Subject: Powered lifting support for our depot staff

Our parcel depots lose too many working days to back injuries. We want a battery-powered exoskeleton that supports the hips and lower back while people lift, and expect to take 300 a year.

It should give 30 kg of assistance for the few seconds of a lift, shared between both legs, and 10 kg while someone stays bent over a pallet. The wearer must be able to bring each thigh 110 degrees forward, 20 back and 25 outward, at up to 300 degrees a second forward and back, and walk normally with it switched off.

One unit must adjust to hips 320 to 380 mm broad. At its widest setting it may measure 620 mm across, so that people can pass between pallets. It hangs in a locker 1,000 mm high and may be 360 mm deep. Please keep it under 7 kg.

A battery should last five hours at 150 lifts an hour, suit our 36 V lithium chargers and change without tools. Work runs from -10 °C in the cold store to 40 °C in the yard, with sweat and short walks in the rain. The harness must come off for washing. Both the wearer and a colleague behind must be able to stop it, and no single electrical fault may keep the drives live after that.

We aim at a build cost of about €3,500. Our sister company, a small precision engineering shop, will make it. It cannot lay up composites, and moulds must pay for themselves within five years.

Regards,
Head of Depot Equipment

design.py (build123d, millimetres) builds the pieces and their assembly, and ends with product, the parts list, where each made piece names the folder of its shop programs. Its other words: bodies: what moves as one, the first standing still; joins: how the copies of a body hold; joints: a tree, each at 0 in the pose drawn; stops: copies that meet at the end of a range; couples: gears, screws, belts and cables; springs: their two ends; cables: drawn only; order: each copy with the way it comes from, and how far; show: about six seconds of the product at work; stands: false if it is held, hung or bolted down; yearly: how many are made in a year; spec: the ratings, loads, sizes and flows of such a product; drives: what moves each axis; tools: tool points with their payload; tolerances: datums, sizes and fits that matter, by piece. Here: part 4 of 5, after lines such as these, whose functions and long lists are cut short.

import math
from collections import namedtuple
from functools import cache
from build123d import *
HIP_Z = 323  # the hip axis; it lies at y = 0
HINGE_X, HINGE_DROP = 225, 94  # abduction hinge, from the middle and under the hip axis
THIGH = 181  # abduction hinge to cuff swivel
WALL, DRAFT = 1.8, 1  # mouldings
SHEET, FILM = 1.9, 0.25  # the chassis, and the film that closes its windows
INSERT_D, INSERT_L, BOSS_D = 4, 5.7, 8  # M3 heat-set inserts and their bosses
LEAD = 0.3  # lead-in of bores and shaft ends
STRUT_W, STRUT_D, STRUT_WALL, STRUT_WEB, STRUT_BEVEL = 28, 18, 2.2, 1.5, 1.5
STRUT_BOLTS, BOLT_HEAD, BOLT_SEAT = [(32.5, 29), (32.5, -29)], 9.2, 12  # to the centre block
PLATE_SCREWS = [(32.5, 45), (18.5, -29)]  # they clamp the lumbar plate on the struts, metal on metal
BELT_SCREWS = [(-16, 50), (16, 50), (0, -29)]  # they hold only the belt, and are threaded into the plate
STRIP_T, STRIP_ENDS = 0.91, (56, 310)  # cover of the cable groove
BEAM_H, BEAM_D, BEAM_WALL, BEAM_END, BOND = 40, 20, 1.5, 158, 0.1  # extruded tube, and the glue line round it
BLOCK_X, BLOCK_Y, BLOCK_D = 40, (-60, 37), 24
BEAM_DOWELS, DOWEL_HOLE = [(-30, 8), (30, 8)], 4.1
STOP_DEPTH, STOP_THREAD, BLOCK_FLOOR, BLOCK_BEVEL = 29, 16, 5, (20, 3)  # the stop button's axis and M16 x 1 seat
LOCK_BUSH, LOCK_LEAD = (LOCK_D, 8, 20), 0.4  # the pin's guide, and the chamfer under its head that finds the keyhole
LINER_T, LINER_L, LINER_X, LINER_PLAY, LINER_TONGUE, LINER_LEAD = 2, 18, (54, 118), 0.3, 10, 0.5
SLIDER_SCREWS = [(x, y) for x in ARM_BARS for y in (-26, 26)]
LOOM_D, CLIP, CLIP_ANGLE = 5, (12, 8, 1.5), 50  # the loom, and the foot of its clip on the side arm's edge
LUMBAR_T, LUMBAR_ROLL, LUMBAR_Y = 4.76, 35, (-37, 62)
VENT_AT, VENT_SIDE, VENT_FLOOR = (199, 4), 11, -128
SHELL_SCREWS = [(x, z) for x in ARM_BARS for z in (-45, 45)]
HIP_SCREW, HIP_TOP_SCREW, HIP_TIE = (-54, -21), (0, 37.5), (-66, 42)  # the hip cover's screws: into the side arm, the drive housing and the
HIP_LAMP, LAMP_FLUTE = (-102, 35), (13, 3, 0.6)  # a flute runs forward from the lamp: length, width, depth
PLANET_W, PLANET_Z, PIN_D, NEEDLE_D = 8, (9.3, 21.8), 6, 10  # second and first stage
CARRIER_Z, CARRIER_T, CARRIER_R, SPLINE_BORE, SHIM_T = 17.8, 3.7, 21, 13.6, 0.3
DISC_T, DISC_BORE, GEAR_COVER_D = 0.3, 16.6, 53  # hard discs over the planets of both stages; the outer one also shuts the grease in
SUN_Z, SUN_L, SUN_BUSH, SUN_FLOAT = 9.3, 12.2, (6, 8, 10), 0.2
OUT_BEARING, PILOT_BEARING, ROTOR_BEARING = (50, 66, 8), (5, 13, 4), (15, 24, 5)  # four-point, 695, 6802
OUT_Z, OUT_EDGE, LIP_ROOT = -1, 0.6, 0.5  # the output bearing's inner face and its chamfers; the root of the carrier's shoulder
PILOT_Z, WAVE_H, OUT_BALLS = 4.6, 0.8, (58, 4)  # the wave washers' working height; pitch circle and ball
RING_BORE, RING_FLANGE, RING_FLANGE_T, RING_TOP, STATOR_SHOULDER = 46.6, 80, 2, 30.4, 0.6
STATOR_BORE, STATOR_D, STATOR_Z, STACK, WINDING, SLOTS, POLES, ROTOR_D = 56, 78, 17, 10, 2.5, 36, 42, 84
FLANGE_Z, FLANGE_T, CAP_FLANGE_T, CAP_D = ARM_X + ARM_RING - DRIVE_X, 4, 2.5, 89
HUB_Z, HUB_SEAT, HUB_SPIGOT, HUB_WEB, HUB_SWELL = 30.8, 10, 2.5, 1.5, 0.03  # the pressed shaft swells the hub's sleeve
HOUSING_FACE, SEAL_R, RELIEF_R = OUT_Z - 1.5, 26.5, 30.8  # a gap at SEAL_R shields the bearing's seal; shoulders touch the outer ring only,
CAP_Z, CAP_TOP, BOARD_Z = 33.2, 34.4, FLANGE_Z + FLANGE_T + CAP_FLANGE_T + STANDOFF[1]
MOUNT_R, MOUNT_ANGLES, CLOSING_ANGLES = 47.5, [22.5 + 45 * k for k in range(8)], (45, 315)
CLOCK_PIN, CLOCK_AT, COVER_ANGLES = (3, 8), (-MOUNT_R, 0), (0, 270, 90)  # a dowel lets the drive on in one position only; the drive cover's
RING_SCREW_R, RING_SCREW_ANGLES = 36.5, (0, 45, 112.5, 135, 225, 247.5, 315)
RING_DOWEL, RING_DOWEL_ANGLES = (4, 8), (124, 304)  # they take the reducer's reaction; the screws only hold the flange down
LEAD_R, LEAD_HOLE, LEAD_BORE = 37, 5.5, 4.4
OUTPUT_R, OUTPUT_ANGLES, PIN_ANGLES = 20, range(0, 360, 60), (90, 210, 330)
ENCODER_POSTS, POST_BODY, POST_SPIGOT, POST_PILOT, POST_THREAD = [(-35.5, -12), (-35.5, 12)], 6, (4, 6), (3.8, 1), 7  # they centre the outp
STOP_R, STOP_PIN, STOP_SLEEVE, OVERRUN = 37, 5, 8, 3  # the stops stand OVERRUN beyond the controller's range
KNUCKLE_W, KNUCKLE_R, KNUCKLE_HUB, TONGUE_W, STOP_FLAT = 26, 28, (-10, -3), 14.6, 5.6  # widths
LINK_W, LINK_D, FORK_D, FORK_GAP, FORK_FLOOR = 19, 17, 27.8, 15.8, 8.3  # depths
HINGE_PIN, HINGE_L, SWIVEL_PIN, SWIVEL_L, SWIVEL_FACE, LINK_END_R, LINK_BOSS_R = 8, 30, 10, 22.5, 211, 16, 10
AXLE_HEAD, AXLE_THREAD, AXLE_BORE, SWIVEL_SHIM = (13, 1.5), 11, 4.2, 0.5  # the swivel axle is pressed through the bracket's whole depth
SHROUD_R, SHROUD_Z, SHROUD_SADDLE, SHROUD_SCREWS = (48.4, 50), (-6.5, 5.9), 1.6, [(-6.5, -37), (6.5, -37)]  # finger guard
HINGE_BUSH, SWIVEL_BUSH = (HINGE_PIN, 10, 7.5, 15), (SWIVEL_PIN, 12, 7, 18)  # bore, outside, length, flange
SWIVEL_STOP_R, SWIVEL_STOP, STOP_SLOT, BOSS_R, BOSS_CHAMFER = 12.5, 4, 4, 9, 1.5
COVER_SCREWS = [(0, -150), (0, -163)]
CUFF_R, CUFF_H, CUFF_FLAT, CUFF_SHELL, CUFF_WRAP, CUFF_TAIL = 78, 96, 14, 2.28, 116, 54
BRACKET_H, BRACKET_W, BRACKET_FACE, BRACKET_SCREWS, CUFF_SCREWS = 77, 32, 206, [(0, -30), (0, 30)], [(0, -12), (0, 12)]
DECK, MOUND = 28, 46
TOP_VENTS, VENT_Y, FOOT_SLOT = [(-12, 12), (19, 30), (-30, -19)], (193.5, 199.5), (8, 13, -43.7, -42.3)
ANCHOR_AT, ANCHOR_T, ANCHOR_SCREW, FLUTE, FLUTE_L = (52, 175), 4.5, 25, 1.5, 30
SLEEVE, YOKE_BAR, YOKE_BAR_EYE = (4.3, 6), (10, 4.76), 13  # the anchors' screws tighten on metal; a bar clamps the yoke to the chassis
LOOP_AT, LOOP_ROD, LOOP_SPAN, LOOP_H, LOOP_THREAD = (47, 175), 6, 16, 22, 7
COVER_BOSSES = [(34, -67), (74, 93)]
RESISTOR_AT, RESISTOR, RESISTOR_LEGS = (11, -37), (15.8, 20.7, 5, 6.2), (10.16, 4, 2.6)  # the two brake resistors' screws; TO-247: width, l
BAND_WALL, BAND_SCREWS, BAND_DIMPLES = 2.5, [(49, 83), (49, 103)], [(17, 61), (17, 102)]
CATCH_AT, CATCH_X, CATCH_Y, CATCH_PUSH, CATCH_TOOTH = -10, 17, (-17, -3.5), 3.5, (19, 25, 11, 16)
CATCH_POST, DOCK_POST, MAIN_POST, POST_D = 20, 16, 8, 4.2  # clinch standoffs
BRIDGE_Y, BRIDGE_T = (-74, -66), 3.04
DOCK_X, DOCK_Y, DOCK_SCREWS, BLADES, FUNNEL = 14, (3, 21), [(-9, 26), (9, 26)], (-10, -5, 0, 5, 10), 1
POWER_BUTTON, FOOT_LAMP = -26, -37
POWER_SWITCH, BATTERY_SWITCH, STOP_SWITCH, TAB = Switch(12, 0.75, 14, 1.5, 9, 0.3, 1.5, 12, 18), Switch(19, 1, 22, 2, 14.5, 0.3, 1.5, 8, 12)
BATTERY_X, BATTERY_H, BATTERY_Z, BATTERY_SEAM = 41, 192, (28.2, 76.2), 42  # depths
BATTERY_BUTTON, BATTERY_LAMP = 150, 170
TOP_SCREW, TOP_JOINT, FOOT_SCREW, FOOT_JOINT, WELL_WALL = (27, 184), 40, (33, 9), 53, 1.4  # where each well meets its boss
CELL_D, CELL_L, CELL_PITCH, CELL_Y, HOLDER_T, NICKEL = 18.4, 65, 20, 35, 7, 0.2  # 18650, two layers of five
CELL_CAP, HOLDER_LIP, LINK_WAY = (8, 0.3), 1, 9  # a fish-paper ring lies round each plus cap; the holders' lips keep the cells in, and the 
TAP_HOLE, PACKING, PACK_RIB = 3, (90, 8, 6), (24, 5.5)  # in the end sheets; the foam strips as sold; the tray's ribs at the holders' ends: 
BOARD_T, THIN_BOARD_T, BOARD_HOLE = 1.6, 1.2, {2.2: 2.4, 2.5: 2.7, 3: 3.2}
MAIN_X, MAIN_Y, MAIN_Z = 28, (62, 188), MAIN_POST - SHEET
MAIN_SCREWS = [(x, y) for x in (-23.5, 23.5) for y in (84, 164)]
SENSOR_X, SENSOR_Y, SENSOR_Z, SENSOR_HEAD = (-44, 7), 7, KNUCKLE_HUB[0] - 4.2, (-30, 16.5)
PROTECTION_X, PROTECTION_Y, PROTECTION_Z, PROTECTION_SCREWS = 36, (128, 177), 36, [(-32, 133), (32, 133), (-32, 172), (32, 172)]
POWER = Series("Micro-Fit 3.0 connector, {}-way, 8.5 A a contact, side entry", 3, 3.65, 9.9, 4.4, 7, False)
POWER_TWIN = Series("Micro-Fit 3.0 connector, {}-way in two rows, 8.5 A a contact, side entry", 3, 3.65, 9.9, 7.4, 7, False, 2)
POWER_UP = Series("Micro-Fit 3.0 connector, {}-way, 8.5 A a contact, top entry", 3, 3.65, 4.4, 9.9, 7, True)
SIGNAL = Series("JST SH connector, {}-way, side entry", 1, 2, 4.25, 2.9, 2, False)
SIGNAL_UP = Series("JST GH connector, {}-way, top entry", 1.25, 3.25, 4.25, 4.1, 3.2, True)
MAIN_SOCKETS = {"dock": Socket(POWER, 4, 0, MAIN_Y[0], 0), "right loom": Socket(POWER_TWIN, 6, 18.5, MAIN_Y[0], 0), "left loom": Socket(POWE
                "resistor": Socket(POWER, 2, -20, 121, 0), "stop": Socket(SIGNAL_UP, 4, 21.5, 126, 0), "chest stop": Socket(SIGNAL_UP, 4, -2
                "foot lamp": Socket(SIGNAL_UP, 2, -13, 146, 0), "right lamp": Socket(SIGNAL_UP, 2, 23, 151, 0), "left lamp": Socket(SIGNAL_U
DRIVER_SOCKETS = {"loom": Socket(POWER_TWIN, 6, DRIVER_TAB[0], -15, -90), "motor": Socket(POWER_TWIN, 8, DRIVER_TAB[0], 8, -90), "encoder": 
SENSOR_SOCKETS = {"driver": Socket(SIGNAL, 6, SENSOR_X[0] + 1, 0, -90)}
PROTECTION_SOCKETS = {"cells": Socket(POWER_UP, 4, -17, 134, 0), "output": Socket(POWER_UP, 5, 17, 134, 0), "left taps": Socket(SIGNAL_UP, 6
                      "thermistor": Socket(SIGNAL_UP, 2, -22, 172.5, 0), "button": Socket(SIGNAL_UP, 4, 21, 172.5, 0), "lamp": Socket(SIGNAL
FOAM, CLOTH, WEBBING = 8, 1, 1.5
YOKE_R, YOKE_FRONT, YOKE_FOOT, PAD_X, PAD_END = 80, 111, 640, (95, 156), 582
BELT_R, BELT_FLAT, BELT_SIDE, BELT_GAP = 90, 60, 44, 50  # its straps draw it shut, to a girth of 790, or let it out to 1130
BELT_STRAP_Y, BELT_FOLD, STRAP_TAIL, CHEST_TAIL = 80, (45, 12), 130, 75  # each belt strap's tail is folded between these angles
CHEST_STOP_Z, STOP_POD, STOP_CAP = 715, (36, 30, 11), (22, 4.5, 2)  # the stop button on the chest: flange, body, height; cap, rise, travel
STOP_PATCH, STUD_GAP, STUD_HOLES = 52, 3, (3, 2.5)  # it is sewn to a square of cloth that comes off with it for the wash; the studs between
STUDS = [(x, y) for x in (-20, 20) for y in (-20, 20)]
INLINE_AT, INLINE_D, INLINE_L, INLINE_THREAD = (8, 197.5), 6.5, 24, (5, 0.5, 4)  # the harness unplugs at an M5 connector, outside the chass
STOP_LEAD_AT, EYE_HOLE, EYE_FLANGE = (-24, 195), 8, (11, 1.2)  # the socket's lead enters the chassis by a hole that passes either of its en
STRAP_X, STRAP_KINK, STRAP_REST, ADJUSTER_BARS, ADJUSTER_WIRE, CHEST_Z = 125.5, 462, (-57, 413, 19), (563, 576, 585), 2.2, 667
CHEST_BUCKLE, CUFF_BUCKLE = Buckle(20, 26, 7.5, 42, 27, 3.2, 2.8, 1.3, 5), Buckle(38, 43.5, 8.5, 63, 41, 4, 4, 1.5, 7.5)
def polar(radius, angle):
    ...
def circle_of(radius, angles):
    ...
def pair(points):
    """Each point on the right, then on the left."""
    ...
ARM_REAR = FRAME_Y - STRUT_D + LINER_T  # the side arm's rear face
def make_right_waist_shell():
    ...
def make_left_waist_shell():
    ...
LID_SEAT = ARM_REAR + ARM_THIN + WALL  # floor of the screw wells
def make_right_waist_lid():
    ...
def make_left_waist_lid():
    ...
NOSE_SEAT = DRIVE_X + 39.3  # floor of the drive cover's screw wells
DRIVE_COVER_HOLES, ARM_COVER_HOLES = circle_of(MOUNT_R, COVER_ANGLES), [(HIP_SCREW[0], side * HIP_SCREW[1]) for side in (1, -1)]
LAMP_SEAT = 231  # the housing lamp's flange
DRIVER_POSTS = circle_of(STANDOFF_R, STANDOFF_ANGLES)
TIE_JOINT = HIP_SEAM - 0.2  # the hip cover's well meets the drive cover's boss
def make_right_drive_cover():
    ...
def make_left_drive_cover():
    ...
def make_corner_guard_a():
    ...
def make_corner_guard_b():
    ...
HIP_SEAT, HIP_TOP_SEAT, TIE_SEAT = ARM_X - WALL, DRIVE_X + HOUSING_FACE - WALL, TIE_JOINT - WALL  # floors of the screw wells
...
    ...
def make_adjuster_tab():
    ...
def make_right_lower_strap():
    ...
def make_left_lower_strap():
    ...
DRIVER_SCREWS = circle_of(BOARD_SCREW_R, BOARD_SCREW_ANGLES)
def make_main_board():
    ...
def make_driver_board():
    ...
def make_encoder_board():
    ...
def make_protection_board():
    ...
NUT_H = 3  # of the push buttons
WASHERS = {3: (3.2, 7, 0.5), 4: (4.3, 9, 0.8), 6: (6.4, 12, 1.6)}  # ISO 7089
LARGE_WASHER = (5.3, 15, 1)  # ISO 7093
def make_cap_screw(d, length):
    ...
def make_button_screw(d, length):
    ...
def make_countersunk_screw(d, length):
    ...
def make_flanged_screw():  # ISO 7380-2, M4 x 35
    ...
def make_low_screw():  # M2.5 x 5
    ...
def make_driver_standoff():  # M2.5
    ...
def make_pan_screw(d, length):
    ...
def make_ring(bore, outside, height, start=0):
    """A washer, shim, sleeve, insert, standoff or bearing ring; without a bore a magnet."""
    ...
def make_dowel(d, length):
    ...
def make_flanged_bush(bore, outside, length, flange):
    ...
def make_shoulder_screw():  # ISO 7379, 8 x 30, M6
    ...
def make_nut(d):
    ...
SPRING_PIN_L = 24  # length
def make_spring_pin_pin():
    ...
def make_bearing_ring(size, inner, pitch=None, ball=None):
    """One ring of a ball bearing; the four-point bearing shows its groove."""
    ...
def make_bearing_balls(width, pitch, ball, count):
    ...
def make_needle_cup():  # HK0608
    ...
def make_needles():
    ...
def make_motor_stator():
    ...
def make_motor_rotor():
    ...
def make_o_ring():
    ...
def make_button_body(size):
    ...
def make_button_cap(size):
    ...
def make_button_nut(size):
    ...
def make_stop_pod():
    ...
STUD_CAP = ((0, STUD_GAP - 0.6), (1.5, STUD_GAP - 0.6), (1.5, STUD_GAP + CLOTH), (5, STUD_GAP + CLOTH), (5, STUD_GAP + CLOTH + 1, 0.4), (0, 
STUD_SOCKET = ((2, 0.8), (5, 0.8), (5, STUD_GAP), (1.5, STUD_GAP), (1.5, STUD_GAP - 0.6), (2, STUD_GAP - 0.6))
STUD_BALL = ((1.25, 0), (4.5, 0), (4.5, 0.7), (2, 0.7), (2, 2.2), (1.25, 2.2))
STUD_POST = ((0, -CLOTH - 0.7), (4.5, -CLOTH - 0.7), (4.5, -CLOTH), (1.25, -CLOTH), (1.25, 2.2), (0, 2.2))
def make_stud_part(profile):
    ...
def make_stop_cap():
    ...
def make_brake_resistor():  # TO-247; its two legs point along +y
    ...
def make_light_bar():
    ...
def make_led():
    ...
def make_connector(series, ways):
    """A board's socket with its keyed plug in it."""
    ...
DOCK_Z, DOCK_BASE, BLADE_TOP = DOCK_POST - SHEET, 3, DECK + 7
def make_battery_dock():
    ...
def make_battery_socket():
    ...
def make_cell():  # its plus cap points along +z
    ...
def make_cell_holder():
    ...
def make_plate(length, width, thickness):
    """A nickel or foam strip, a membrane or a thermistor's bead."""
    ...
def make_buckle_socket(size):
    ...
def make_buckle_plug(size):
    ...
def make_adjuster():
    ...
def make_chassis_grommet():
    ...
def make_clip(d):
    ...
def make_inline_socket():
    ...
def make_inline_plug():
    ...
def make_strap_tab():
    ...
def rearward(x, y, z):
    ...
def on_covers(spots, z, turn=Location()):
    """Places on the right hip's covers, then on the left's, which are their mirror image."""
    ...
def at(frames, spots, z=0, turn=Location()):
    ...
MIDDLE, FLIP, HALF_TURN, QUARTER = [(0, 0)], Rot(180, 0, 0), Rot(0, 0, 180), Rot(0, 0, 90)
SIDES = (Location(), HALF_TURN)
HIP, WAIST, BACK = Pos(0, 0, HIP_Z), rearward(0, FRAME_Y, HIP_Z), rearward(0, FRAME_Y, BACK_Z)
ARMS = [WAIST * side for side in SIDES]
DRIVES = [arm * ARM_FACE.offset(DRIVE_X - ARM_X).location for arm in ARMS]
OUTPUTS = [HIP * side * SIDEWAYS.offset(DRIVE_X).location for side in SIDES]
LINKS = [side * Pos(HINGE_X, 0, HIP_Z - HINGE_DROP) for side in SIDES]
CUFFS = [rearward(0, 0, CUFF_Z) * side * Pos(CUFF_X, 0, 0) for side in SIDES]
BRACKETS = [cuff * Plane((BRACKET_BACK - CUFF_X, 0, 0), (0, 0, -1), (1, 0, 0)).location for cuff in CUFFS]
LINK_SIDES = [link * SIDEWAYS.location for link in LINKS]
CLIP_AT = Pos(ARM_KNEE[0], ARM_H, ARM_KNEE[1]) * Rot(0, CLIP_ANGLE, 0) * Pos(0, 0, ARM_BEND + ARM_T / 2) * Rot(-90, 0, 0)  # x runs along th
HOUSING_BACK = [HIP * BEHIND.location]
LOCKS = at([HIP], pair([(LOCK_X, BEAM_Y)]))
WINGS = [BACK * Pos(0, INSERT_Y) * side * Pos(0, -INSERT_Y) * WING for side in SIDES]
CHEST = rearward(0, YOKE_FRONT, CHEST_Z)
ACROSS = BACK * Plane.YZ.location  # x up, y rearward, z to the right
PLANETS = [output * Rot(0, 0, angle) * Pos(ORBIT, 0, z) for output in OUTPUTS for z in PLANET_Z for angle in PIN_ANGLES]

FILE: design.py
STOP_BUTTON_AT, POWER_BUTTON_AT, BATTERY_BUTTON_AT = WAIST * Pos(0, BLOCK_Y[0], STOP_DEPTH) * Rot(90, 0, 0), BACK * Pos(0, POWER_BUTTON, MOUND), BACK * Pos(0, BATTERY_BUTTON, BATTERY_Z[1])
LIGHT_BARS = [*at(WINGS, [(WING_LAMP, 0)], 1.7, QUARTER), BACK * Pos(0, FOOT_LAMP, MOUND + 0.3), BACK * Pos(0, BATTERY_LAMP, BATTERY_Z[1] + 0.3)]
HOUSING_LAMPS = [HIP * Pos(side * (LAMP_SEAT - 1), *HIP_LAMP) * Rot(0, side * 90, 0) for side in (1, -1)]
MAIN_TOP, PROTECTION_TOP = BACK * Pos(0, 0, MAIN_Z + BOARD_T), BACK * Pos(0, 0, PROTECTION_Z + BOARD_T)
DRIVER_TOPS, SENSOR_TOPS = at(DRIVES, MIDDLE, BOARD_Z, FLIP), at(DRIVES, MIDDLE, SENSOR_Z)
UNDER_YOKE, UNDER_BELT = -SHEET - FILM - CLOTH, -LUMBAR_T - CLOTH
HINGES = [rearward(side * HINGE_X, 0, HIP_Z - HINGE_DROP) for side in (1, -1)]
PATCH_AT = Plane((STRAP_X, YOKE_FRONT, CHEST_STOP_Z), (1, 0, 0), (0, 1, 0)).location
CHEST_STOP_AT, STUD_PLACES = PATCH_AT * Pos(0, 0, STUD_GAP + CLOTH), at([PATCH_AT], STUDS)
INLINE_GRIP = INLINE_D - 0.1
INLINE = BACK * Plane((*INLINE_AT, -SHEET - CLIP[2] - 0.5 - INLINE_GRIP / 2), (0, 1, 0), (1, 0, 0)).location  # z to the right
BELT_STRAPS = [WAIST * Pos(0, BELT_STRAP_Y) * side for side in SIDES]
BELT_BUCKLE_AT = WAIST * Pos(CUFF_BUCKLE.socket - CUFF_BUCKLE.length / 2, BELT_STRAP_Y, BELT_FRONT - BELT_R - WEBBING - bar_hook(CUFF_BUCKLE)[1] - CUFF_BUCKLE.thick / 2)
WINDING_PROBE = polar(STATOR_D / 2 - 5, 170)
MOTOR_THERMISTORS = at(DRIVES, [WINDING_PROBE], STATOR_Z - WINDING, FLIP)
CUFF_BUCKLES = [cuff * Plane((-CUFF_R, 0, CUFF_BUCKLE.length / 2 - CUFF_BUCKLE.socket), (0, 0, -1), (-1, 0, 0)).location for cuff in CUFFS]
CHEST_BUCKLE_AT = CHEST * Pos(CHEST_BUCKLE.socket - CHEST_BUCKLE.length / 2, 0, -WEBBING - bar_hook(CHEST_BUCKLE)[1] - CHEST_BUCKLE.thick / 2)
CELL_LINKS = [*at([ACROSS], [(y, z + CELL_PITCH / 2) for y, z in CELLS[::2]], CELL_L / 2, QUARTER), *at([ACROSS], LEFT_LINKS, -CELL_L / 2, FLIP)]
CELL_TABS = at([ACROSS], [(CELLS[0][0] - 4, CELLS[0][1]), (CELLS[-1][0] + 4, CELLS[-1][1])], -CELL_L / 2, FLIP)
CELL_PLACES = [ACROSS * Pos(*cell) * (Location() if k % 4 in (0, 3) else FLIP) for k, cell in enumerate(CELLS)]  # in series, they lie head to tail
PACK_MIDDLE = ACROSS * Pos(CELLS[4][0], TRAY_FLOOR + CELL_PITCH)
PACK_ENDS = [PACK_MIDDLE * turn for turn in (Location(), FLIP)]  # z outward
TOP_GAP, END_GAP = BATTERY_Z[1] - WALL - PACK[2][1], BATTERY_X - WALL - 0.2 - SHEET_X - FILM
THERMISTOR_AT = BACK * Pos(-12, CELLS[-1][0] + CELL_D / 2, CELLS[0][1]) * Rot(-90, 0, 0)

BOARDS = [("Main board-1", MAIN_TOP, MAIN_SOCKETS), ("Protection board-1", PROTECTION_TOP, PROTECTION_SOCKETS)]
BOARDS += [(f"{name}-{k + 1}", top, sockets) for name, tops, sockets in (("Driver board", DRIVER_TOPS, DRIVER_SOCKETS), ("Encoder board", SENSOR_TOPS, SENSOR_SOCKETS)) for k, top in enumerate(tops)]
CONNECTORS = {"Loom connector": (POWER_TWIN, 6), "Motor connector": (POWER_TWIN, 8), "Dock connector": (POWER, 4), "Resistor connector": (POWER, 2), "Pack connector": (POWER_UP, 4), "Output connector": (POWER_UP, 5),
              "Encoder connector": (SIGNAL, 6), "Lamp connector": (SIGNAL, 2), "Two-way connector": (SIGNAL_UP, 2), "Three-way connector": (SIGNAL_UP, 3), "Four-way connector": (SIGNAL_UP, 4), "Five-way connector": (SIGNAL_UP, 5), "Six-way connector": (SIGNAL_UP, 6)}
Plug = namedtuple("Plug", "board use place socket")
PLUGS = {name: [Plug(board, use, top * Pos(s.x, s.y) * Rot(0, 0, s.turn), s) for board, top, sockets in BOARDS for use, s in sockets.items() if s[:2] == kind] for name, kind in CONNECTORS.items()}

if __name__ == "__main__":
    groove_cover, side_arm, slider, slide_liner = make_groove_cover(), make_side_arm(), make_slider(), make_slide_liner()
    beam_grommet, loom_clip, finger_guard, flanged_screw = make_beam_grommet(), make_clip(LOOM_D), make_finger_guard(), make_flanged_screw()
    lock_pin, lock_button, lock_spring = make_lock_pin(), make_lock_button(), make_lock_spring()
    corner_guard_a, corner_guard_b, side_insert, shoulder_anchor, hanging_loop = make_corner_guard_a(), make_corner_guard_b(), make_side_insert(), make_shoulder_anchor(), make_hanging_loop()
    drive_housing, ring_gear, output_carrier, planet, sun_gear = make_drive_housing(), make_ring_gear(), make_output_carrier(), make_planet(), make_sun_gear()
    first_carrier, rotor_shaft, rotor_hub, motor_cap = make_first_carrier(), make_rotor_shaft(), make_rotor_hub(), make_motor_cap()
    knuckle, thigh_link, link_cover, cuff_bracket, cuff_shell = make_knuckle(), make_thigh_link(), make_link_cover(), make_cuff_bracket(), make_cuff_shell()
    cuff_cover, cuff_pad, cuff_strap, chest_strap, adjuster_tab = make_cuff_cover(), make_cuff_pad(), make_cuff_strap(), make_chest_strap(), make_adjuster_tab()
    driver_board, encoder_board, encoder_post, carrier_disc, gear_cover = make_driver_board(), make_encoder_board(), make_encoder_post(), make_carrier_disc(), make_gear_cover()
    swivel_axle, belt_strap, spring_pin, driver_standoff, low_screw = make_swivel_axle(), make_belt_strap(), make_spring_pin_pin(), make_driver_standoff(), make_low_screw()
    bearing_seal = make_ring(OUT_BALLS[0] - 0.6 * OUT_BALLS[1], OUT_BALLS[0] + 0.6 * OUT_BALLS[1], 0.6)
    motor_stator, motor_rotor, needle_cup, needles, o_ring = make_motor_stator(), make_motor_rotor(), make_needle_cup(), make_needles(), make_o_ring()
    bearing_balls, shoulder_screw, led, cell_holder, adjuster, strap_tab = make_bearing_balls(OUT_B, *OUT_BALLS, 26), make_shoulder_screw(), make_led(), make_cell_holder(), make_adjuster(), make_strap_tab()
    cell, cuff_socket, cuff_plug = make_cell(), make_buckle_socket(CUFF_BUCKLE), make_buckle_plug(CUFF_BUCKLE)
    insert, small_washer, washer = make_ring(3, INSERT_D, INSERT_L, -INSERT_L), make_ring(*WASHERS[3]), make_ring(*WASHERS[4])

    assembly = Compound(children=[
        WAIST * make_centre_block(),  # Centre block-1
        WAIST * make_cross_beam(),  # Cross beam-1
        *[WAIST * Pos(0, sum(BEAM_CELL) / 2) * side * Plane((BEAM_END, 0, BEAM_Z), (0, 1, 0), (1, 0, 0)).location * beam_grommet for side in SIDES],  # Beam grommet
        WAIST * Plane((0, -BEAM_H / 2, BEAM_Z), (1, 0, 0), (0, 1, 0)).location * make_lead_bush(),  # Lead bush-1
        WAIST * make_right_strut(),  # Right strut-1
        WAIST * make_left_strut(),  # Left strut-1
        *[place * groove_cover for place in (WAIST, WAIST * Pos(0, 0, STRIP_T) * Rot(0, 180, 0))],  # Groove cover
        *[place * make_dowel(4, 6) for place in at([WAIST], BEAM_DOWELS, BLOCK_REAR - 6)],  # Beam dowel
        *[place * spring_pin for place in at([WAIST], WIDTH_STOPS, STRUT_D + SPRING_PIN_L, QUARTER)],  # Width stop pin
        *[place * make_cap_screw(5, 16) for place in at([WAIST], pair(STRUT_BOLTS), BOLT_SEAT, FLIP)],  # Strut bolt
        STOP_BUTTON_AT * make_button_body(STOP_SWITCH),  # Stop switch-1
        STOP_BUTTON_AT * make_button_cap(STOP_SWITCH),  # Stop button-1
        WAIST * make_lumbar_plate(),  # Lumbar plate-1
        *[place * make_countersunk_screw(5, 12) for place in at([WAIST], pair(PLATE_SCREWS), -LUMBAR_T, FLIP)],  # Lumbar plate screw
        WAIST * make_belt(),  # Belt-1
        WAIST * make_belt_pad(),  # Belt pad-1
        *[place * belt_strap for place in BELT_STRAPS],  # Belt strap
        BELT_BUCKLE_AT * cuff_socket,  # Belt buckle socket-1
        BELT_BUCKLE_AT * cuff_plug,  # Belt buckle plug-1
        *[place * washer for place in at([WAIST], BELT_SCREWS, UNDER_BELT, FLIP)],  # Belt washer
        *[place * make_button_screw(4, 6) for place in at([WAIST], BELT_SCREWS, UNDER_BELT - WASHERS[4][2], FLIP)],  # Belt screw

        BACK * Pos(0, 0, -SHEET) * make_chassis(),  # Chassis-1
        BACK * Pos(0, 0, -SHEET - FILM) * make_chassis_film(),  # Chassis film-1
        BACK * Pos(STOP_LEAD_AT) * make_chassis_grommet(),  # Chassis grommet-1
        BACK * Pos(INLINE_AT[0] - INLINE_L / 2, INLINE_AT[1], -SHEET) * FLIP * make_clip(INLINE_GRIP),  # Stop lead clip-1
        INLINE * make_inline_socket(),  # Stop lead socket-1
        INLINE * make_inline_plug(),  # Stop lead plug-1
        *[place * make_brake_resistor() for place in at([BACK], pair([RESISTOR_AT]))],  # Brake resistor
        *[place * make_button_screw(3, 10) for place in at([BACK], pair([RESISTOR_AT]), -SHEET, FLIP)],  # Resistor screw
        *[place * make_nut(3) for place in at([BACK], pair([RESISTOR_AT]), RESISTOR[2])],  # Resistor nut
        *[place * make_button_screw(5, 12) for place in at([BACK], STRUT_TOPS, -SHEET, FLIP)],  # Chassis bolt
        *[place * make_ring(3, POST_D, MAIN_POST) for place in at([BACK], MAIN_SCREWS, -SHEET)],  # Board standoff
        *[place * make_ring(3, POST_D, DOCK_POST) for place in at([BACK], DOCK_SCREWS, -SHEET)],  # Dock standoff
        BACK * Pos(0, CATCH_AT, -SHEET) * make_ring(3, POST_D, CATCH_POST),  # Catch post-1
        BACK * Pos(0, 0, MAIN_Z) * make_main_board(),  # Main board-1
        *[place * make_button_screw(3, 6) for place in at([MAIN_TOP], MAIN_SCREWS)],  # Main board screw
        BACK * make_battery_dock(),  # Battery dock-1
        *[place * make_button_screw(3, 8) for place in at([BACK], DOCK_SCREWS, DOCK_Z + DOCK_BASE)],  # Dock screw
        BACK * Pos(0, CATCH_AT) * make_catch_spring(),  # Catch spring-1
        BACK * make_battery_catch(),  # Battery catch-1
        BACK * make_bridge(),  # Bridge-1
        BACK * make_back_cover(),  # Back cover-1
        BACK * Pos(0, sum(VENT_Y) / 2 - 0.3, DECK - WALL) * FLIP * make_plate(64, 8.5, 0.3),  # Top membrane-1
        *[place * insert for place in at([BACK], pair(COVER_BOSSES[:1]), BRIDGE_T, FLIP) + at([BACK], pair(COVER_BOSSES[1:]), 0, FLIP)],  # Back cover insert
        *[place * make_button_screw(3, 10) for place in at([BACK], pair(COVER_BOSSES[:1]), -SHEET, FLIP)],  # Bridge screw
        *[place * small_washer for place in at([BACK], pair(COVER_BOSSES[1:]), UNDER_YOKE, FLIP)],  # Yoke washer
        *[place * make_button_screw(3, 8) for place in at([BACK], pair(COVER_BOSSES[1:]), UNDER_YOKE - WASHERS[3][2], FLIP)],  # Yoke screw
        BACK * make_battery_band(),  # Battery band-1
        *[place * insert for place in at([BACK], pair(BAND_SCREWS), MOUND, FLIP)],  # Band insert
        *[place * make_button_screw(3, 8) for place in at([BACK], pair(BAND_SCREWS), MOUND - WALL, FLIP)],  # Band screw
        *[place * side_insert for place in WINGS],  # Side insert
        *[place * make_light_bar() for place in LIGHT_BARS],  # Light bar
        *[BACK * Pos(0, ANCHOR_AT[1], DECK) * side * Pos(ANCHOR_AT[0], 0) * shoulder_anchor for side in SIDES],  # Shoulder anchor
        *[place * make_ring(*SLEEVE, DECK) for place in at([BACK], pair(ANCHOR_SCREWS))],  # Anchor sleeve
        *[place * washer for place in at([BACK], pair(ANCHOR_SCREWS[1:]), -SHEET, FLIP)],  # Anchor washer
        *[place * flanged_screw for place in at([BACK], pair(ANCHOR_SCREWS[1:]), -SHEET - WASHERS[4][2], FLIP)],  # Anchor screw
        BACK * Pos(0, 0, UNDER_YOKE - YOKE_BAR[1]) * make_yoke_bar(),  # Yoke bar-1
        *[place * make_countersunk_screw(4, 40) for place in at([BACK], pair(ANCHOR_SCREWS[:1]), UNDER_YOKE - YOKE_BAR[1], FLIP)],  # Yoke bar screw
        *[place * hanging_loop for place in at([BACK], pair([LOOP_AT]), DECK)],  # Hanging loop
        *[place * make_button_screw(3, 8) for place in at([BACK], pair(LOOP_SCREWS), DECK - WALL, FLIP)],  # Loop screw
        POWER_BUTTON_AT * make_button_body(POWER_SWITCH),  # Power switch-1
        POWER_BUTTON_AT * make_button_cap(POWER_SWITCH),  # Power button-1
        POWER_BUTTON_AT * make_button_nut(POWER_SWITCH),  # Power switch nut-1

        BACK * make_battery_tray(),  # Battery tray-1
        BACK * make_battery_case(),  # Battery case-1
        BACK * make_battery_socket(),  # Battery socket-1
        *[place * make_pan_screw(2.2, 9.5) for place in at([BACK], pair([TOP_SCREW]), TOP_JOINT + WELL_WALL) + at([BACK], pair([FOOT_SCREW]), FOOT_JOINT - WELL_WALL, FLIP)],  # Battery screw
        *[place * cell for place in CELL_PLACES],  # Cell
        *[place * make_ring(CELL_CAP[0] + 1, CELL_D - 0.4, CELL_CAP[1]) for place in at(CELL_PLACES, MIDDLE, CELL_L / 2 - CELL_CAP[1])],  # Cell ring
        *[end * Pos(-CELLS[4][0], -TRAY_FLOOR - CELL_PITCH, CELL_L / 2) * cell_holder for end in PACK_ENDS],  # Cell holder
        *[place * make_plate(CELL_PITCH + 8, 8, NICKEL) for place in CELL_LINKS],  # Cell link
        *[place * make_plate(16, 8, NICKEL) for place in CELL_TABS],  # Cell tab
        ACROSS * Pos(0, 0, SHEET_X) * make_right_end_sheet(),  # Right end sheet-1
        ACROSS * Pos(0, 0, -SHEET_X - FILM) * make_left_end_sheet(),  # Left end sheet-1
        *[place * make_plate(PACKING[0], PACKING[2], END_GAP) for place in at(PACK_ENDS, MIDDLE, SHEET_X + FILM)],  # End packing
        *[place * make_plate(*PACKING[:2], TOP_GAP) for place in at([BACK], pair([(SHEET_X - PACKING[1] / 2, CELLS[4][0])]), PACK[2][1], QUARTER)],  # Top packing
        THERMISTOR_AT * make_plate(6, 3, 2),  # Thermistor-1
        BACK * Pos(0, 0, PROTECTION_Z) * make_protection_board(),  # Protection board-1
        *[place * make_pan_screw(2.2, 6.5) for place in at([PROTECTION_TOP], PROTECTION_SCREWS)],  # Protection board screw
        BATTERY_BUTTON_AT * make_button_body(BATTERY_SWITCH),  # Battery switch-1
        BATTERY_BUTTON_AT * make_button_cap(BATTERY_SWITCH),  # Battery button-1
        BATTERY_BUTTON_AT * make_button_nut(BATTERY_SWITCH),  # Battery switch nut-1

        QUARTER * make_yoke(),  # Yoke-1
        QUARTER * make_yoke_pad(),  # Yoke pad-1
        QUARTER * make_back_pad(),  # Back pad-1
        *[Pos(side * STRAP_X, 0, 0) * QUARTER * adjuster_tab for side in (1, -1)],  # Adjuster tab
        *[Pos(side * STRAP_X, ADJUSTER_Y, 0) * adjuster for side in (1, -1)],  # Adjuster
        QUARTER * make_right_lower_strap(),  # Right lower strap-1
        QUARTER * make_left_lower_strap(),  # Left lower strap-1
        *[CHEST * side * chest_strap for side in SIDES],  # Chest strap
        CHEST_BUCKLE_AT * make_buckle_socket(CHEST_BUCKLE),  # Chest buckle socket-1
        CHEST_BUCKLE_AT * make_buckle_plug(CHEST_BUCKLE),  # Chest buckle plug-1
        CHEST_STOP_AT * make_stop_pod(),  # Chest stop switch-1
        CHEST_STOP_AT * make_stop_cap(),  # Chest stop button-1
        PATCH_AT * Pos(0, 0, STUD_GAP) * make_stop_patch(),  # Stop patch-1
        *[place * make_stud_part(STUD_CAP) for place in STUD_PLACES],  # Stud cap
        *[place * make_stud_part(STUD_SOCKET) for place in STUD_PLACES],  # Stud socket
        *[place * make_stud_part(STUD_BALL) for place in STUD_PLACES],  # Stud ball
        *[place * make_stud_part(STUD_POST) for place in STUD_PLACES],  # Stud post

        *[place * side_arm for place in ARMS],  # Side arm
        *[arm * CLIP_AT * loom_clip for arm in ARMS],  # Loom clip
        *[place * slider for place in ARMS],  # Slider
        *[arm * Plane((x, 0, BEAM_Z), (0, 1, 0), (1, 0, 0)).location * slide_liner for arm in ARMS for x in LINER_X],  # Slide liner
        *[place * make_cap_screw(4, 12) for place in at(ARMS, SLIDER_SCREWS, ARM_SCREW_SEAT, FLIP)],  # Slider screw

        *[place * make_ring(*LOCK_BUSH) for place in at(LOCKS, MIDDLE, -SLIDER_IN - LOCK_BUSH[2])],  # Lock bush
        *[place * lock_pin for place in at(LOCKS, MIDDLE, LOCK_FOOT)],  # Lock pin
        *[place * lock_spring for place in at(LOCKS, MIDDLE, LOCK_SEAT)],  # Lock spring
        *[place * lock_button for place in LOCKS],  # Lock button
        HIP * make_right_waist_shell(),  # Right waist shell-1
        HIP * make_left_waist_shell(),  # Left waist shell-1
        HIP * make_right_waist_lid(),  # Right waist lid-1
        HIP * make_left_waist_lid(),  # Left waist lid-1
        *[place * insert for place in at(HOUSING_BACK, pair(SHELL_SCREWS), -ARM_REAR, FLIP)],  # Waist shell insert
        *[place * make_button_screw(3, 12) for place in at(HOUSING_BACK, pair(SHELL_SCREWS), -LID_SEAT, FLIP)],  # Waist shell screw
        *[place * make_plate(VENT_SIDE - 2, VENT_SIDE - 2, 0.3) for place in at(HOUSING_BACK, pair([VENT_AT]), -VENT_FLOOR)],  # Vent membrane
        HIP * make_right_drive_cover(),  # Right drive cover-1
        HIP * make_left_drive_cover(),  # Left drive cover-1
        *[HIP * Rot(0, angle, 0) * corner_guard_a for angle in (0, 180)],  # Corner guard A
        *[HIP * Rot(0, angle, 0) * corner_guard_b for angle in (0, 180)],  # Corner guard B
        *[place * led for place in HOUSING_LAMPS],  # Housing lamp
        HIP * make_right_hip_cover(),  # Right hip cover-1
        HIP * make_left_hip_cover(),  # Left hip cover-1
        *[place * insert for place in on_covers([HIP_TIE], TIE_JOINT, FLIP)],  # Drive cover insert
        *[place * make_button_screw(3, 8) for place in on_covers([HIP_SCREW], HIP_SEAT, FLIP)],  # Hip cover screw
        *[place * make_button_screw(3, 8) for place in on_covers([HIP_TIE], TIE_SEAT, FLIP)],  # Cover tie screw
        *[place * make_button_screw(3, 8) for place in on_covers([HIP_TOP_SCREW], HIP_TOP_SEAT, FLIP)],  # Hip cover top screw
        *[place * make_button_screw(3, 30) for place in on_covers(DRIVE_COVER_HOLES[:2], NOSE_SEAT)],  # Drive cover screw

        *[place * drive_housing for place in DRIVES],  # Drive housing
        *[place * make_dowel(*CLOCK_PIN) for place in at(DRIVES, [CLOCK_AT], CAP_SEAT - 0.8 - CLOCK_PIN[1])],  # Drive dowel
        *[place * make_bearing_ring(OUT_BEARING, False, *OUT_BALLS) for place in at(DRIVES, MIDDLE, OUT_Z)],  # Output bearing outer ring
        *[place * bearing_balls for place in at(DRIVES, MIDDLE, OUT_Z)],  # Output bearing balls
        *[drive * Pos(0, 0, z) * bearing_seal for drive in DRIVES for z in (OUT_Z + 0.2, OUT_TOP - 0.8)],  # Output bearing seal
        *[place * make_bearing_ring(OUT_BEARING, True, *OUT_BALLS) for place in at(OUTPUTS, MIDDLE, OUT_Z)],  # Output bearing inner ring
        *[place * ring_gear for place in DRIVES],  # Ring gear
        *[place * make_cap_screw(3, 10) for place in at(DRIVES, circle_of(RING_SCREW_R, RING_SCREW_ANGLES), RING_FLANGE_TOP)],  # Ring gear screw
        *[place * make_dowel(*RING_DOWEL) for place in at(DRIVES, RING_DOWELS, RING_FLANGE_TOP + LEAD - RING_DOWEL[1])],  # Ring gear dowel
        *[place * make_ring(LEAD_BORE, LEAD_HOLE + 0.3, OUT_TOP - HOUSING_FACE) for place in at(DRIVES, [(-LEAD_R, 0)], HOUSING_FACE)],  # Lead grommet
        *[place * motor_stator for place in at(DRIVES, MIDDLE, STATOR_Z)],  # Motor stator
        *[place * make_plate(4, 2, 1.5) for place in MOTOR_THERMISTORS],  # Motor thermistor
        *[place * output_carrier for place in OUTPUTS],  # Output carrier
        *[place * make_dowel(PIN_D, 24) for place in at(OUTPUTS, PINS, PLANET_Z[0] + PLANET_W - 24)],  # Output pin
        *[place * make_ring(10, 12.6, WAVE_H) for place in at(OUTPUTS, MIDDLE, WAVE_SEAT)],  # Preload washer
        *[place * make_bearing_ring(PILOT_BEARING, False) for place in at(OUTPUTS, MIDDLE, PILOT_Z)],  # Pilot bearing outer ring
        *[place * make_bearing_ring(PILOT_BEARING, True) for place in at(OUTPUTS, MIDDLE, PILOT_Z)],  # Pilot bearing inner ring
        *[output * Pos(0, 0, z) * make_ring(SUN_BUSH[0] + 0.2, 15, SHIM_T) for output in OUTPUTS for z in (SUN_Z - SHIM_T, SUN_Z + SUN_L)],  # Thrust washer
        *[place * make_ring(PIN_D, 12, SHIM_T) for place in at(PLANETS, MIDDLE, -SHIM_T)],  # Planet shim
        *[place * planet for place in PLANETS],  # Planet
        *[place * needle_cup for place in at(PLANETS, MIDDLE, PLANET_W / 2)],  # Needle bearing cup
        *[place * needles for place in at(PLANETS, MIDDLE, PLANET_W / 2)],  # Needle bearing needles
        *[place * sun_gear for place in at(OUTPUTS, MIDDLE, SUN_Z, QUARTER)],  # Sun gear
        *[place * make_ring(*SUN_BUSH) for place in at(OUTPUTS, MIDDLE, SUN_Z + (SUN_L - SUN_BUSH[2]) / 2)],  # Sun bush
        *[place * first_carrier for place in at(OUTPUTS, MIDDLE, CARRIER_Z, QUARTER)],  # First carrier
        *[place * make_dowel(PIN_D, 12) for place in at(OUTPUTS, PINS, CARRIER_Z)],  # Carrier pin
        *[place * carrier_disc for place in at(OUTPUTS, MIDDLE, CARRIER_Z - DISC_T)],  # Carrier disc
        *[place * gear_cover for place in at(DRIVES, MIDDLE, RING_TOP - DISC_T)],  # Gear cover
        *[place * QUARTER * rotor_shaft for place in OUTPUTS],  # Rotor shaft
        *[place * rotor_hub for place in OUTPUTS],  # Rotor hub
        *[place * motor_rotor for place in at(OUTPUTS, MIDDLE, ROTOR_Z)],  # Motor rotor
        *[place * make_ring(0, HUB_SEAT, ROTOR_MAGNET_T) for place in at(OUTPUTS, MIDDLE, ROTOR_TOP - MAGNET_T)],  # Rotor magnet
        *[place * make_bearing_ring(ROTOR_BEARING, False) for place in at(DRIVES, MIDDLE, CAP_Z)],  # Rotor bearing outer ring
        *[place * make_bearing_ring(ROTOR_BEARING, True) for place in at(DRIVES, MIDDLE, CAP_Z)],  # Rotor bearing inner ring
        *[place * o_ring for place in at(DRIVES, MIDDLE, (RING_SEAT + CAP_FOOT) / 2)],  # Cap seal
        *[place * motor_cap for place in DRIVES],  # Motor cap
        *[place * make_cap_screw(3, 6) for place in at(DRIVES, circle_of(MOUNT_R, CLOSING_ANGLES), CAP_SEAT + CAP_FLANGE_T)],  # Motor cap screw
        *[place * make_cap_screw(3, 10) for place in at(DRIVES, circle_of(MOUNT_R, MOUNT_ANGLES), CAP_SEAT + CAP_FLANGE_T)],  # Drive mount screw
        *[place * make_dowel(STOP_PIN, 16) for place in at(DRIVES[:1], STOP_HOLES[:2], KNUCKLE_HUB[0]) + at(DRIVES[1:], STOP_HOLES[2:], KNUCKLE_HUB[0])],  # Stop pin
        *[place * make_ring(STOP_PIN - 0.2, STOP_SLEEVE, 7) for place in at(DRIVES[:1], STOP_HOLES[:2], HOUSING_FACE - 7) + at(DRIVES[1:], STOP_HOLES[2:], HOUSING_FACE - 7)],  # Stop sleeve
        *[place * driver_board for place in at(DRIVER_TOPS, MIDDLE, -BOARD_T)],  # Driver board
        *[place * make_pan_screw(2.5, 6) for place in at(DRIVES, DRIVER_SCREWS, BOARD_Z + BOARD_T)],  # Driver board screw
        *[place * driver_standoff for place in at(DRIVES, DRIVER_POSTS, CAP_SEAT + CAP_FLANGE_T)],  # Driver standoff
        *[place * low_screw for place in at(DRIVES, DRIVER_POSTS, BOARD_Z + BOARD_T)],  # Driver standoff screw
        *[place * encoder_post for place in at(DRIVES, ENCODER_POSTS, HOUSING_FACE)],  # Encoder post
        *[place * encoder_board for place in at(SENSOR_TOPS, MIDDLE, -THIN_BOARD_T)],  # Encoder board
        *[place * make_pan_screw(2.5, 6) for place in at(SENSOR_TOPS, ENCODER_POSTS, -THIN_BOARD_T, FLIP)],  # Encoder board screw

        *[place * knuckle for place in OUTPUTS],  # Knuckle
        *[place * make_cap_screw(4, 12) for place in at(OUTPUTS, circle_of(OUTPUT_R, OUTPUT_ANGLES), KNUCKLE_SEAT, FLIP)],  # Knuckle screw
        *[place * finger_guard for place in OUTPUTS],  # Finger guard
        *[place * make_button_screw(3, 6) for place in at(OUTPUTS, SHROUD_SCREWS, KNUCKLE_HUB[0] - SHROUD_SADDLE, FLIP)],  # Finger guard screw
        *[place * make_ring(0, 6, MAGNET_T) for place in at(OUTPUTS, MIDDLE, SENSOR_MAGNET_Z)],  # Knuckle magnet
        *[place * shoulder_screw for place in at(HINGES, MIDDLE, -HINGE_L / 2)],  # Hinge pin
        *[place * make_ring(*WASHERS[6]) for place in at(HINGES, MIDDLE, -HINGE_L / 2, FLIP)],  # Hinge washer
        *[place * make_nut(6) for place in at(HINGES, MIDDLE, -HINGE_L / 2 - WASHERS[6][2], FLIP)],  # Hinge nut
        *[hinge * turn * Pos(0, 0, FORK_D / 2) * make_flanged_bush(*HINGE_BUSH) for hinge in HINGES for turn in (Location(), FLIP)],  # Hinge bush
        *[place * thigh_link for place in LINKS],  # Thigh link
        *[place * link_cover for place in LINKS],  # Link cover
        *[place * make_button_screw(3, 8) for place in at(LINK_SIDES, COVER_SCREWS, COVER_SEAT)],  # Link cover screw
        *[side * Pos(0, -THIGH, x - HINGE_X) * turn * make_flanged_bush(*SWIVEL_BUSH) for side in LINK_SIDES for x, turn in ((SWIVEL_FACE, FLIP), (SWIVEL_SEAT, Location()))],  # Swivel bush
        *[place * make_ring(SWIVEL_PIN, 16, SWIVEL_SHIM) for place in at(BRACKETS, MIDDLE, SWIVEL_SEAT + BUSH_FLANGE - BRACKET_BACK)],  # Swivel shim
        *[place * make_ring(SWIVEL_PIN + 0.2, 16, WAVE_H) for place in at(BRACKETS, MIDDLE, AXLE_END - WAVE_H)],  # Wave washer
        *[place * swivel_axle for place in BRACKETS],  # Swivel axle
        *[place * make_ring(*LARGE_WASHER) for place in at(BRACKETS, MIDDLE, AXLE_END)],  # Swivel washer
        *[place * make_button_screw(5, 10) for place in at(BRACKETS, MIDDLE, AXLE_END + LARGE_WASHER[2])],  # Swivel screw
        *[place * cuff_bracket for place in BRACKETS],  # Cuff bracket
        *[place * make_dowel(SWIVEL_STOP, 20) for place in at(BRACKETS, SWIVEL_STOPS, HINGE_X - LINK_W / 2 + 3.5 - 20 - BRACKET_BACK)],  # Swivel stop pin
        *[place * cuff_shell for place in CUFFS],  # Cuff shell
        *[place * make_button_screw(4, 12) for place in at(BRACKETS, BRACKET_SCREWS, -CUFF_SHELL, FLIP)],  # Cuff shell screw
        *[place * cuff_cover for place in CUFFS],  # Cuff cover
        *[place * cuff_pad for place in CUFFS],  # Cuff pad
        *[place * cuff_strap for place in CUFFS],  # Cuff strap
        *[place * washer for place in at(BRACKETS, CUFF_SCREWS, -CUFF_SHELL - WEBBING - CLOTH, FLIP)],  # Cuff washer
        *[place * make_button_screw(4, 12) for place in at(BRACKETS, CUFF_SCREWS, -CUFF_SHELL - WEBBING - CLOTH - WASHERS[4][2], FLIP)],  # Cuff screw
        *[place * cuff_socket for place in CUFF_BUCKLES],  # Cuff buckle socket
        *[place * cuff_plug for place in CUFF_BUCKLES],  # Cuff buckle plug
        *[cuff * Pos(0, 0, CUFF_FLAT) * Rot(90, 0, 180 - CUFF_TAIL) * strap_tab for cuff in CUFFS],  # Strap tab

        *[plug.place * make_connector(POWER_TWIN, 6) for plug in PLUGS["Loom connector"]],  # Loom connector
        *[plug.place * make_connector(POWER_TWIN, 8) for plug in PLUGS["Motor connector"]],  # Motor connector
        *[plug.place * make_connector(POWER, 4) for plug in PLUGS["Dock connector"]],  # Dock connector
        *[plug.place * make_connector(POWER, 2) for plug in PLUGS["Resistor connector"]],  # Resistor connector
        *[plug.place * make_connector(POWER_UP, 4) for plug in PLUGS["Pack connector"]],  # Pack connector
        *[plug.place * make_connector(POWER_UP, 5) for plug in PLUGS["Output connector"]],  # Output connector
        *[plug.place * make_connector(SIGNAL, 6) for plug in PLUGS["Encoder connector"]],  # Encoder connector
        *[plug.place * make_connector(SIGNAL, 2) for plug in PLUGS["Lamp connector"]],  # Lamp connector
        *[plug.place * make_connector(SIGNAL_UP, 2) for plug in PLUGS["Two-way connector"]],  # Two-way connector
        *[plug.place * make_connector(SIGNAL_UP, 3) for plug in PLUGS["Three-way connector"]],  # Three-way connector
        *[plug.place * make_connector(SIGNAL_UP, 4) for plug in PLUGS["Four-way connector"]],  # Four-way connector
        *[plug.place * make_connector(SIGNAL_UP, 5) for plug in PLUGS["Five-way connector"]],  # Five-way connector
        *[plug.place * make_connector(SIGNAL_UP, 6) for plug in PLUGS["Six-way connector"]],  # Six-way connector
    ])


# ================================================================ product: pieces
GREY, DARK, BLACK, ANODISED, GRAPHITE = "#adadaf plastic", "#3b3c3f plastic", "#1b1b1c plastic", "#262628 anodised aluminium", "#4a4c50 anodised aluminium"
CLOTH_BLACK = "#1e1f1c fabric"
MADE = {
    ("aluminium 7075-T6", GRAPHITE): ["Right strut", "Left strut"],
    ("aluminium 6061-T6", GRAPHITE): ["Bridge"],
    ("aluminium 6061-T6", ANODISED): ["Centre block", "Cross beam", "Chassis", "Yoke bar", "Shoulder anchor", "Side arm", "Drive housing", "Motor cap", "Cuff bracket"],
    ("aluminium 7075-T6", ANODISED): ["Groove cover", "Lumbar plate", "Slider", "Knuckle", "Thigh link", "Cuff shell"],
    ("aluminium 7075-T6", "aluminium"): ["Output carrier", "Rotor hub", "Encoder post"],
    ("spring steel", "bright steel"): ["Carrier disc", "Gear cover"],
    ("PET", BLACK): ["Chassis film", "Right end sheet", "Left end sheet"],
    ("alloy steel 42CrMo4", "steel"): ["Ring gear", "First carrier"],
    ("case-hardening steel 16MnCr5", "steel"): ["Planet", "Sun gear", "Rotor shaft"],
    ("stainless steel 420", "stainless steel"): ["Lock pin", "Swivel axle"],
    ("stainless steel 304", "stainless steel"): ["Hanging loop", "Lock spring", "Catch spring"],
    ("acetal (POM)", "white plastic"): ["Slide liner"],
    ("PA6", GREY): ["Right waist shell", "Left waist shell", "Right waist lid", "Left waist lid", "Right drive cover", "Left drive cover", "Right hip cover", "Left hip cover", "Back cover", "Link cover"],
    ("PA6", DARK): ["Battery band"],
    ("PC-ABS V0", DARK): ["Battery tray", "Battery case"],
    ("PA12", GREY): ["Side insert", "Lock button"],
    ("PA12", BLACK): ["Battery catch", "Corner guard A", "Corner guard B", "Finger guard", "Beam grommet", "Lead bush"],
    ("fabric", CLOTH_BLACK): ["Yoke", "Stop patch", "Belt", "Belt strap", "Cuff cover", "Cuff strap", "Chest strap", "Adjuster tab", "Right lower strap", "Left lower strap"],
    ("foam", "black foam"): ["Yoke pad", "Back pad", "Belt pad", "Cuff pad"],
    ("FR4", "green"): ["Main board", "Driver board", "Encoder board", "Protection board"],
}
STANDARD = {  # every screw in a metal thread is set with medium thread locker
    "ISO4762 M3x6": ["Motor cap screw"], "ISO4762 M3x10": ["Ring gear screw", "Drive mount screw"], "ISO4762 M4x12": ["Slider screw", "Knuckle screw"], "ISO4762 M5x16": ["Strut bolt"],
    "ISO7380 M3x6": ["Main board screw", "Finger guard screw"], "ISO7380 M3x8": ["Dock screw", "Yoke screw", "Band screw", "Loop screw", "Link cover screw", "Hip cover screw", "Hip cover top screw", "Cover tie screw"],
    "ISO7380 M3x10": ["Bridge screw", "Resistor screw"], "ISO7380 M3x12": ["Waist shell screw"],
    "ISO7380 M4x6": ["Belt screw"], "ISO7380 M4x12": ["Cuff shell screw", "Cuff screw"], "ISO7380 M5x12": ["Chassis bolt"], "ISO7045 M2.5x6": ["Driver board screw", "Encoder board screw"],
    "ISO7380 M3x30": ["Drive cover screw"], "ISO10642 M4x40": ["Yoke bar screw"], "ISO10642 M5x12": ["Lumbar plate screw"], "ISO7380 M5x10": ["Swivel screw"], "ISO4032 M3": ["Resistor nut"], "ISO7040 M6": ["Hinge nut"],
    "TAPPING 2.2x6.5": ["Protection board screw"], "TAPPING 2.2x9.5": ["Battery screw"],
    "ISO7089 M3": ["Yoke washer"], "ISO7089 M4": ["Belt washer", "Anchor washer", "Cuff washer"], "ISO7089 M6": ["Hinge washer"],
    "ISO2338 4x6": ["Beam dowel"], "ISO2338 3x8": ["Drive dowel"], "ISO2338 4x8": ["Ring gear dowel"],
    "INSERT M3x5.7": ["Back cover insert", "Band insert", "Waist shell insert", "Drive cover insert"],
    f"STANDOFF M3x{MAIN_POST}": ["Board standoff"], f"STANDOFF M3x{DOCK_POST}": ["Dock standoff"], f"STANDOFF M3x{CATCH_POST}": ["Catch post"],
    "BEARING 695": ["Pilot bearing outer ring", "Pilot bearing inner ring"], "BEARING 6802": ["Rotor bearing outer ring", "Rotor bearing inner ring"],
    "ORING 87x1": ["Cap seal"],
}
UNITS = {  # as sold: each piece with its material, finish and grams
    "frameless outer-rotor brushless motor 84 x 10, 36 slots, 42 magnets, 36 V, 1.0 N m at 5 A, peak 2.5 N m at 12.5 A": [("Motor stator", "copper on electrical steel", "copper", 135), ("Motor rotor", "steel and magnets", "steel", 56)],
    "thin section bearing 50 x 66 x 8, four-point, two lip seals, 5 kN": [("Output bearing outer ring", "bearing steel", "ground steel", 29.2), ("Output bearing inner ring", "bearing steel", "ground steel", 25.4),
                                                                          ("Output bearing balls", "steel balls in a brass cage", "brass", 7.8), ("Output bearing seal", "rubber NBR", "black rubber", 0.4)],
    "encoder magnet 6 x 2.5, NdFeB N35H, diametrically magnetised": [("Knuckle magnet", "neodymium magnet", "nickel", 0.53)],
    "encoder magnet 10 x 2, NdFeB N35H, diametrically magnetised": [("Rotor magnet", "neodymium magnet", "nickel", 1.18)],
    "drawn cup needle bearing HK0608, 6 x 10 x 8": [("Needle bearing cup", "case-hardened sheet steel", "bright steel", 1.16), ("Needle bearing needles", "bearing steel 100Cr6", "bright steel", 0.95)],
    "hardened dowel pin 6 h6 x 24, steel, ISO 8734": [("Output pin", "hardened steel", "ground steel", 5.3)],
    "hardened dowel pin 6 h6 x 12, steel, ISO 8734": [("Carrier pin", "hardened steel", "ground steel", 2.6)],
    "hardened dowel pin 5 m6 x 16, steel, ISO 8734": [("Stop pin", "hardened steel", "ground steel", 2.4)],
    "hardened dowel pin 4 m6 x 20, stainless C1, ISO 8734": [("Swivel stop pin", "hardened stainless steel", "stainless steel", 1.9)],
    "shoulder screw 8 x 30, M6, ISO 7379, 12.9": [("Hinge pin", "alloy steel", "blackened steel", 19)],
    "slotted spring pin ISO 8752 4 x 24, heavy duty, 11.24 kN": [("Width stop pin", "spring steel", "oiled spring steel", 1.411)],
    "large washer ISO 7093 M5, 15 x 1, zinc steel": [("Swivel washer", "steel", "zinc steel", 1.2)],
    "aluminium round spacer M4 x 28, plain, outside 6": [("Anchor sleeve", "aluminium", "aluminium", 1)],
    "sintered bronze bush 6 x 8 x 20, oiled": [("Lock bush", "sintered bronze", "bronze", 3)],
    "flanged button head socket screw M4 x 35, ISO 7380-2, 10.9": [("Anchor screw", "alloy steel", "blackened steel", 3.6)],
    "male-female hexagon standoff M2.5 x 20 + 6, 5 across flats, aluminium": [("Driver standoff", "aluminium", "aluminium", 1.2)],
    "ultra-low head screw M2.5 x 5, head 5 x 0.6, stainless": [("Driver standoff screw", "stainless steel 304", "stainless steel", 0.25)],
    "shim ring 10 x 16 x 0.5, steel, DIN 988": [("Swivel shim", "steel", "steel", 0.5)],
    "wave spring washer for bearing 624, 12.6 x 10 x 0.2, 15 N": [("Preload washer", "spring steel", "bright steel", 0.07)],
    "self-adhesive cable clip 12 x 8 for a 5 mm cable, nylon": [("Loom clip", "nylon", BLACK, 0.5)],
    "shim ring 6 x 12 x 0.3, steel, DIN 988": [("Planet shim", "steel", "steel", 0.2)],
    "PTFE thrust washer 6.2 x 15 x 0.3": [("Thrust washer", "PTFE", "white plastic", 0.1)],
    "wrapped composite bush 6 x 8 x 10": [("Sun bush", "steel, bronze and PTFE", "bronze", 1.65)],
    "flanged plain bush 8 x 10 x 7.5, flange 15, plastic": [("Hinge bush", "plastic", BLACK, 0.45)],
    "flanged plain bush 10 x 12 x 7, flange 18, plastic": [("Swivel bush", "plastic", BLACK, 0.56)],
    "wave spring washer 10 x 16 x 0.25, for 10 mm shaft, 60 N": [("Wave washer", "spring steel", "steel", 0.2)],
    "polyurethane buffer sleeve 4.8 x 8 x 7": [("Stop sleeve", "rubber", "black rubber", 0.2)],
    "split rubber grommet for an 8 mm hole, 2.7 bore, 2 mm panel": [("Chassis grommet", "rubber", "black rubber", 0.4)],
    "self-adhesive cable clip 12 x 8 for a 6.5 mm cable, nylon": [("Stop lead clip", "nylon", BLACK, 0.6)],
    "M5 cable socket, 4 pins, keyed, IP67, moulded on its lead": [("Stop lead socket", "TPU with gilt contacts", BLACK, 2)],
    "M5 cable plug, 4 pins, keyed, screw-locked, IP67, moulded on its lead": [("Stop lead plug", "TPU with gilt contacts", BLACK, 2)],
    "silicone lead grommet 4.4 x 5.8 x 9.5": [("Lead grommet", "silicone", "black rubber", 0.1)],
    "panel push button 12 mm, latching, flush, 2 A": [("Power switch", "stainless steel 304", "stainless steel", 6), ("Power button", "stainless steel 304", "stainless steel", 1.4), ("Power switch nut", "nickel brass", "nickel", 1.3)],
    "short ring-lit push button 19 mm, momentary, 3.3 V lamp": [("Battery switch", "aluminium", "#8c8d90 anodised aluminium", 7), ("Battery button", "aluminium", ANODISED, 1.2), ("Battery switch nut", "nickel brass", "nickel", 3)],
    "domed stop push button 16 mm, latching, two normally closed gold contacts, potted four-core lead, IP67": [("Stop switch", "aluminium", GRAPHITE, 8), ("Stop button", "aluminium", GRAPHITE, 1.8)],
    "flat stop push button 22 mm in a sew-on pod, latching, two normally closed gold contacts, four-core lead, IP65": [("Chest stop switch", "PA66", BLACK, 9), ("Chest stop button", "PA66", "#c0281e plastic", 2.5)],
    "thick-film power resistor 5 ohm, 100 W, TO-247, insulated base": [("Brake resistor", "ceramic in epoxy", BLACK, 3.5)],
    "LED light bar 20 x 5, green, 20 mA, with leads": [("Light bar", "epoxy", "#cfe8d2 plastic", 0.8)],
    "LED 5": [("Housing lamp", "epoxy", "#cfe8d2 plastic", 0.3)],
    "blade battery connector, 5 contacts, funnelled socket with 1 mm lead-in, 15 A": [("Battery dock", "PBT with brass blades", BLACK, 9), ("Battery socket", "PBT with bronze contacts", BLACK, 9)],
    "lithium-ion cell 18650, 3.6 V, 3 Ah, 15 A": [("Cell", "steel", "#3f7f5f plastic", 45)],
    "18650 cell holder frame 2 x 5, 20 pitch, with lips and strip channels": [("Cell holder", "ABS", BLACK, 9)],
    "self-adhesive fish-paper ring for 18650 cells, 18 x 9 x 0.3": [("Cell ring", "fish paper", "#4f7a6a plastic", 0.07)],
    "self-adhesive EPDM foam strip 8 wide, 6 thick, 90 long": [("Top packing", "foam", "black foam", 0.6)],
    "self-adhesive EPDM foam strip 6 wide, 8 thick, 90 long": [("End packing", "foam", "black foam", 0.6)],
    "nickel-plated steel strip 8 x 0.2, 28 long": [("Cell link", "steel", "nickel", 0.4)],
    "nickel-plated steel strip 8 x 0.2, 16 long": [("Cell tab", "steel", "nickel", 0.2)],
    "NTC thermistor 10k with leads": [("Thermistor", "epoxy", BLACK, 0.2)],
    "NTC winding thermistor 10k, 150 C, with leads": [("Motor thermistor", "epoxy", BLACK, 0.1)],
    "self-adhesive vent membrane 9 x 9": [("Vent membrane", "PTFE fleece", DARK, 0.1)],
    "self-adhesive vent membrane 64 x 8.5": [("Top membrane", "PTFE fleece", DARK, 0.2)],
    "side-release buckle 38 mm, acetal, black": [("Cuff buckle socket", "pom", BLACK, 6.4), ("Cuff buckle plug", "pom", BLACK, 5.6)],
    "side-release belt buckle 38 mm, adjustable at both ends, acetal, black": [("Belt buckle socket", "pom", BLACK, 6.4), ("Belt buckle plug", "pom", BLACK, 5.6)],
    "sternum strap buckle 20 mm, acetal, black": [("Chest buckle socket", "pom", BLACK, 2.1), ("Chest buckle plug", "pom", BLACK, 1.9)],
    "three-bar strap adjuster 20 mm, stainless": [("Adjuster", "stainless steel 304", "stainless steel", 4)],
    "sew-on strap end tab 38 mm": [("Strap tab", "TPU", "#2c2c2e plastic", 1.8)],
    "four-part press stud, cap 10 mm, stainless": [("Stud cap", "stainless steel 304", "stainless steel", 0.5), ("Stud socket", "stainless steel 304", "stainless steel", 0.5),
                                                   ("Stud ball", "stainless steel 304", "stainless steel", 0.3), ("Stud post", "stainless steel 304", "stainless steel", 0.3)],
    **{series.name.format(ways): [(name, "PA66 with tinned contacts", BLACK if series.pitch > 2 else "white plastic", round(0.06 * ways * series.pitch**2, 1))] for name, (series, ways) in CONNECTORS.items()},
}


def thread(male, d, pitch, start, end):
    return [{"male": male, "d": d, "pitch": pitch, "from": [0, 0, start], "to": [0, 0, end]}]


PIECES = {name: {"folder": name.lower().replace(" ", "_"), "material": material, "finish": finish} for (material, finish), names in MADE.items() for name in names}
PIECES |= {name: {"bought": size} for size, names in STANDARD.items() for name in names}
PIECES |= {name: {"bought": unit, "material": material, "finish": finish, "grams": grams} for unit, parts in UNITS.items() for name, material, finish, grams in parts}
for name, size in (("Power switch", POWER_SWITCH), ("Battery switch", BATTERY_SWITCH), ("Stop switch", STOP_SWITCH)):
    PIECES[name]["threads"] = thread(True, size.barrel, size.pitch, 0, -size.thread)
    if f"{name} nut" in PIECES:
        PIECES[f"{name} nut"]["threads"] = thread(False, size.barrel, size.pitch, -WALL, -WALL - NUT_H)
PIECES["Hinge pin"]["threads"] = thread(True, 6, 1, -2.6, -11)
PIECES["Anchor screw"]["threads"] = thread(True, 4, 0.7, 0, -35)
PIECES["Stop lead plug"]["threads"] = thread(True, *INLINE_THREAD[:2], 0, -INLINE_THREAD[2])
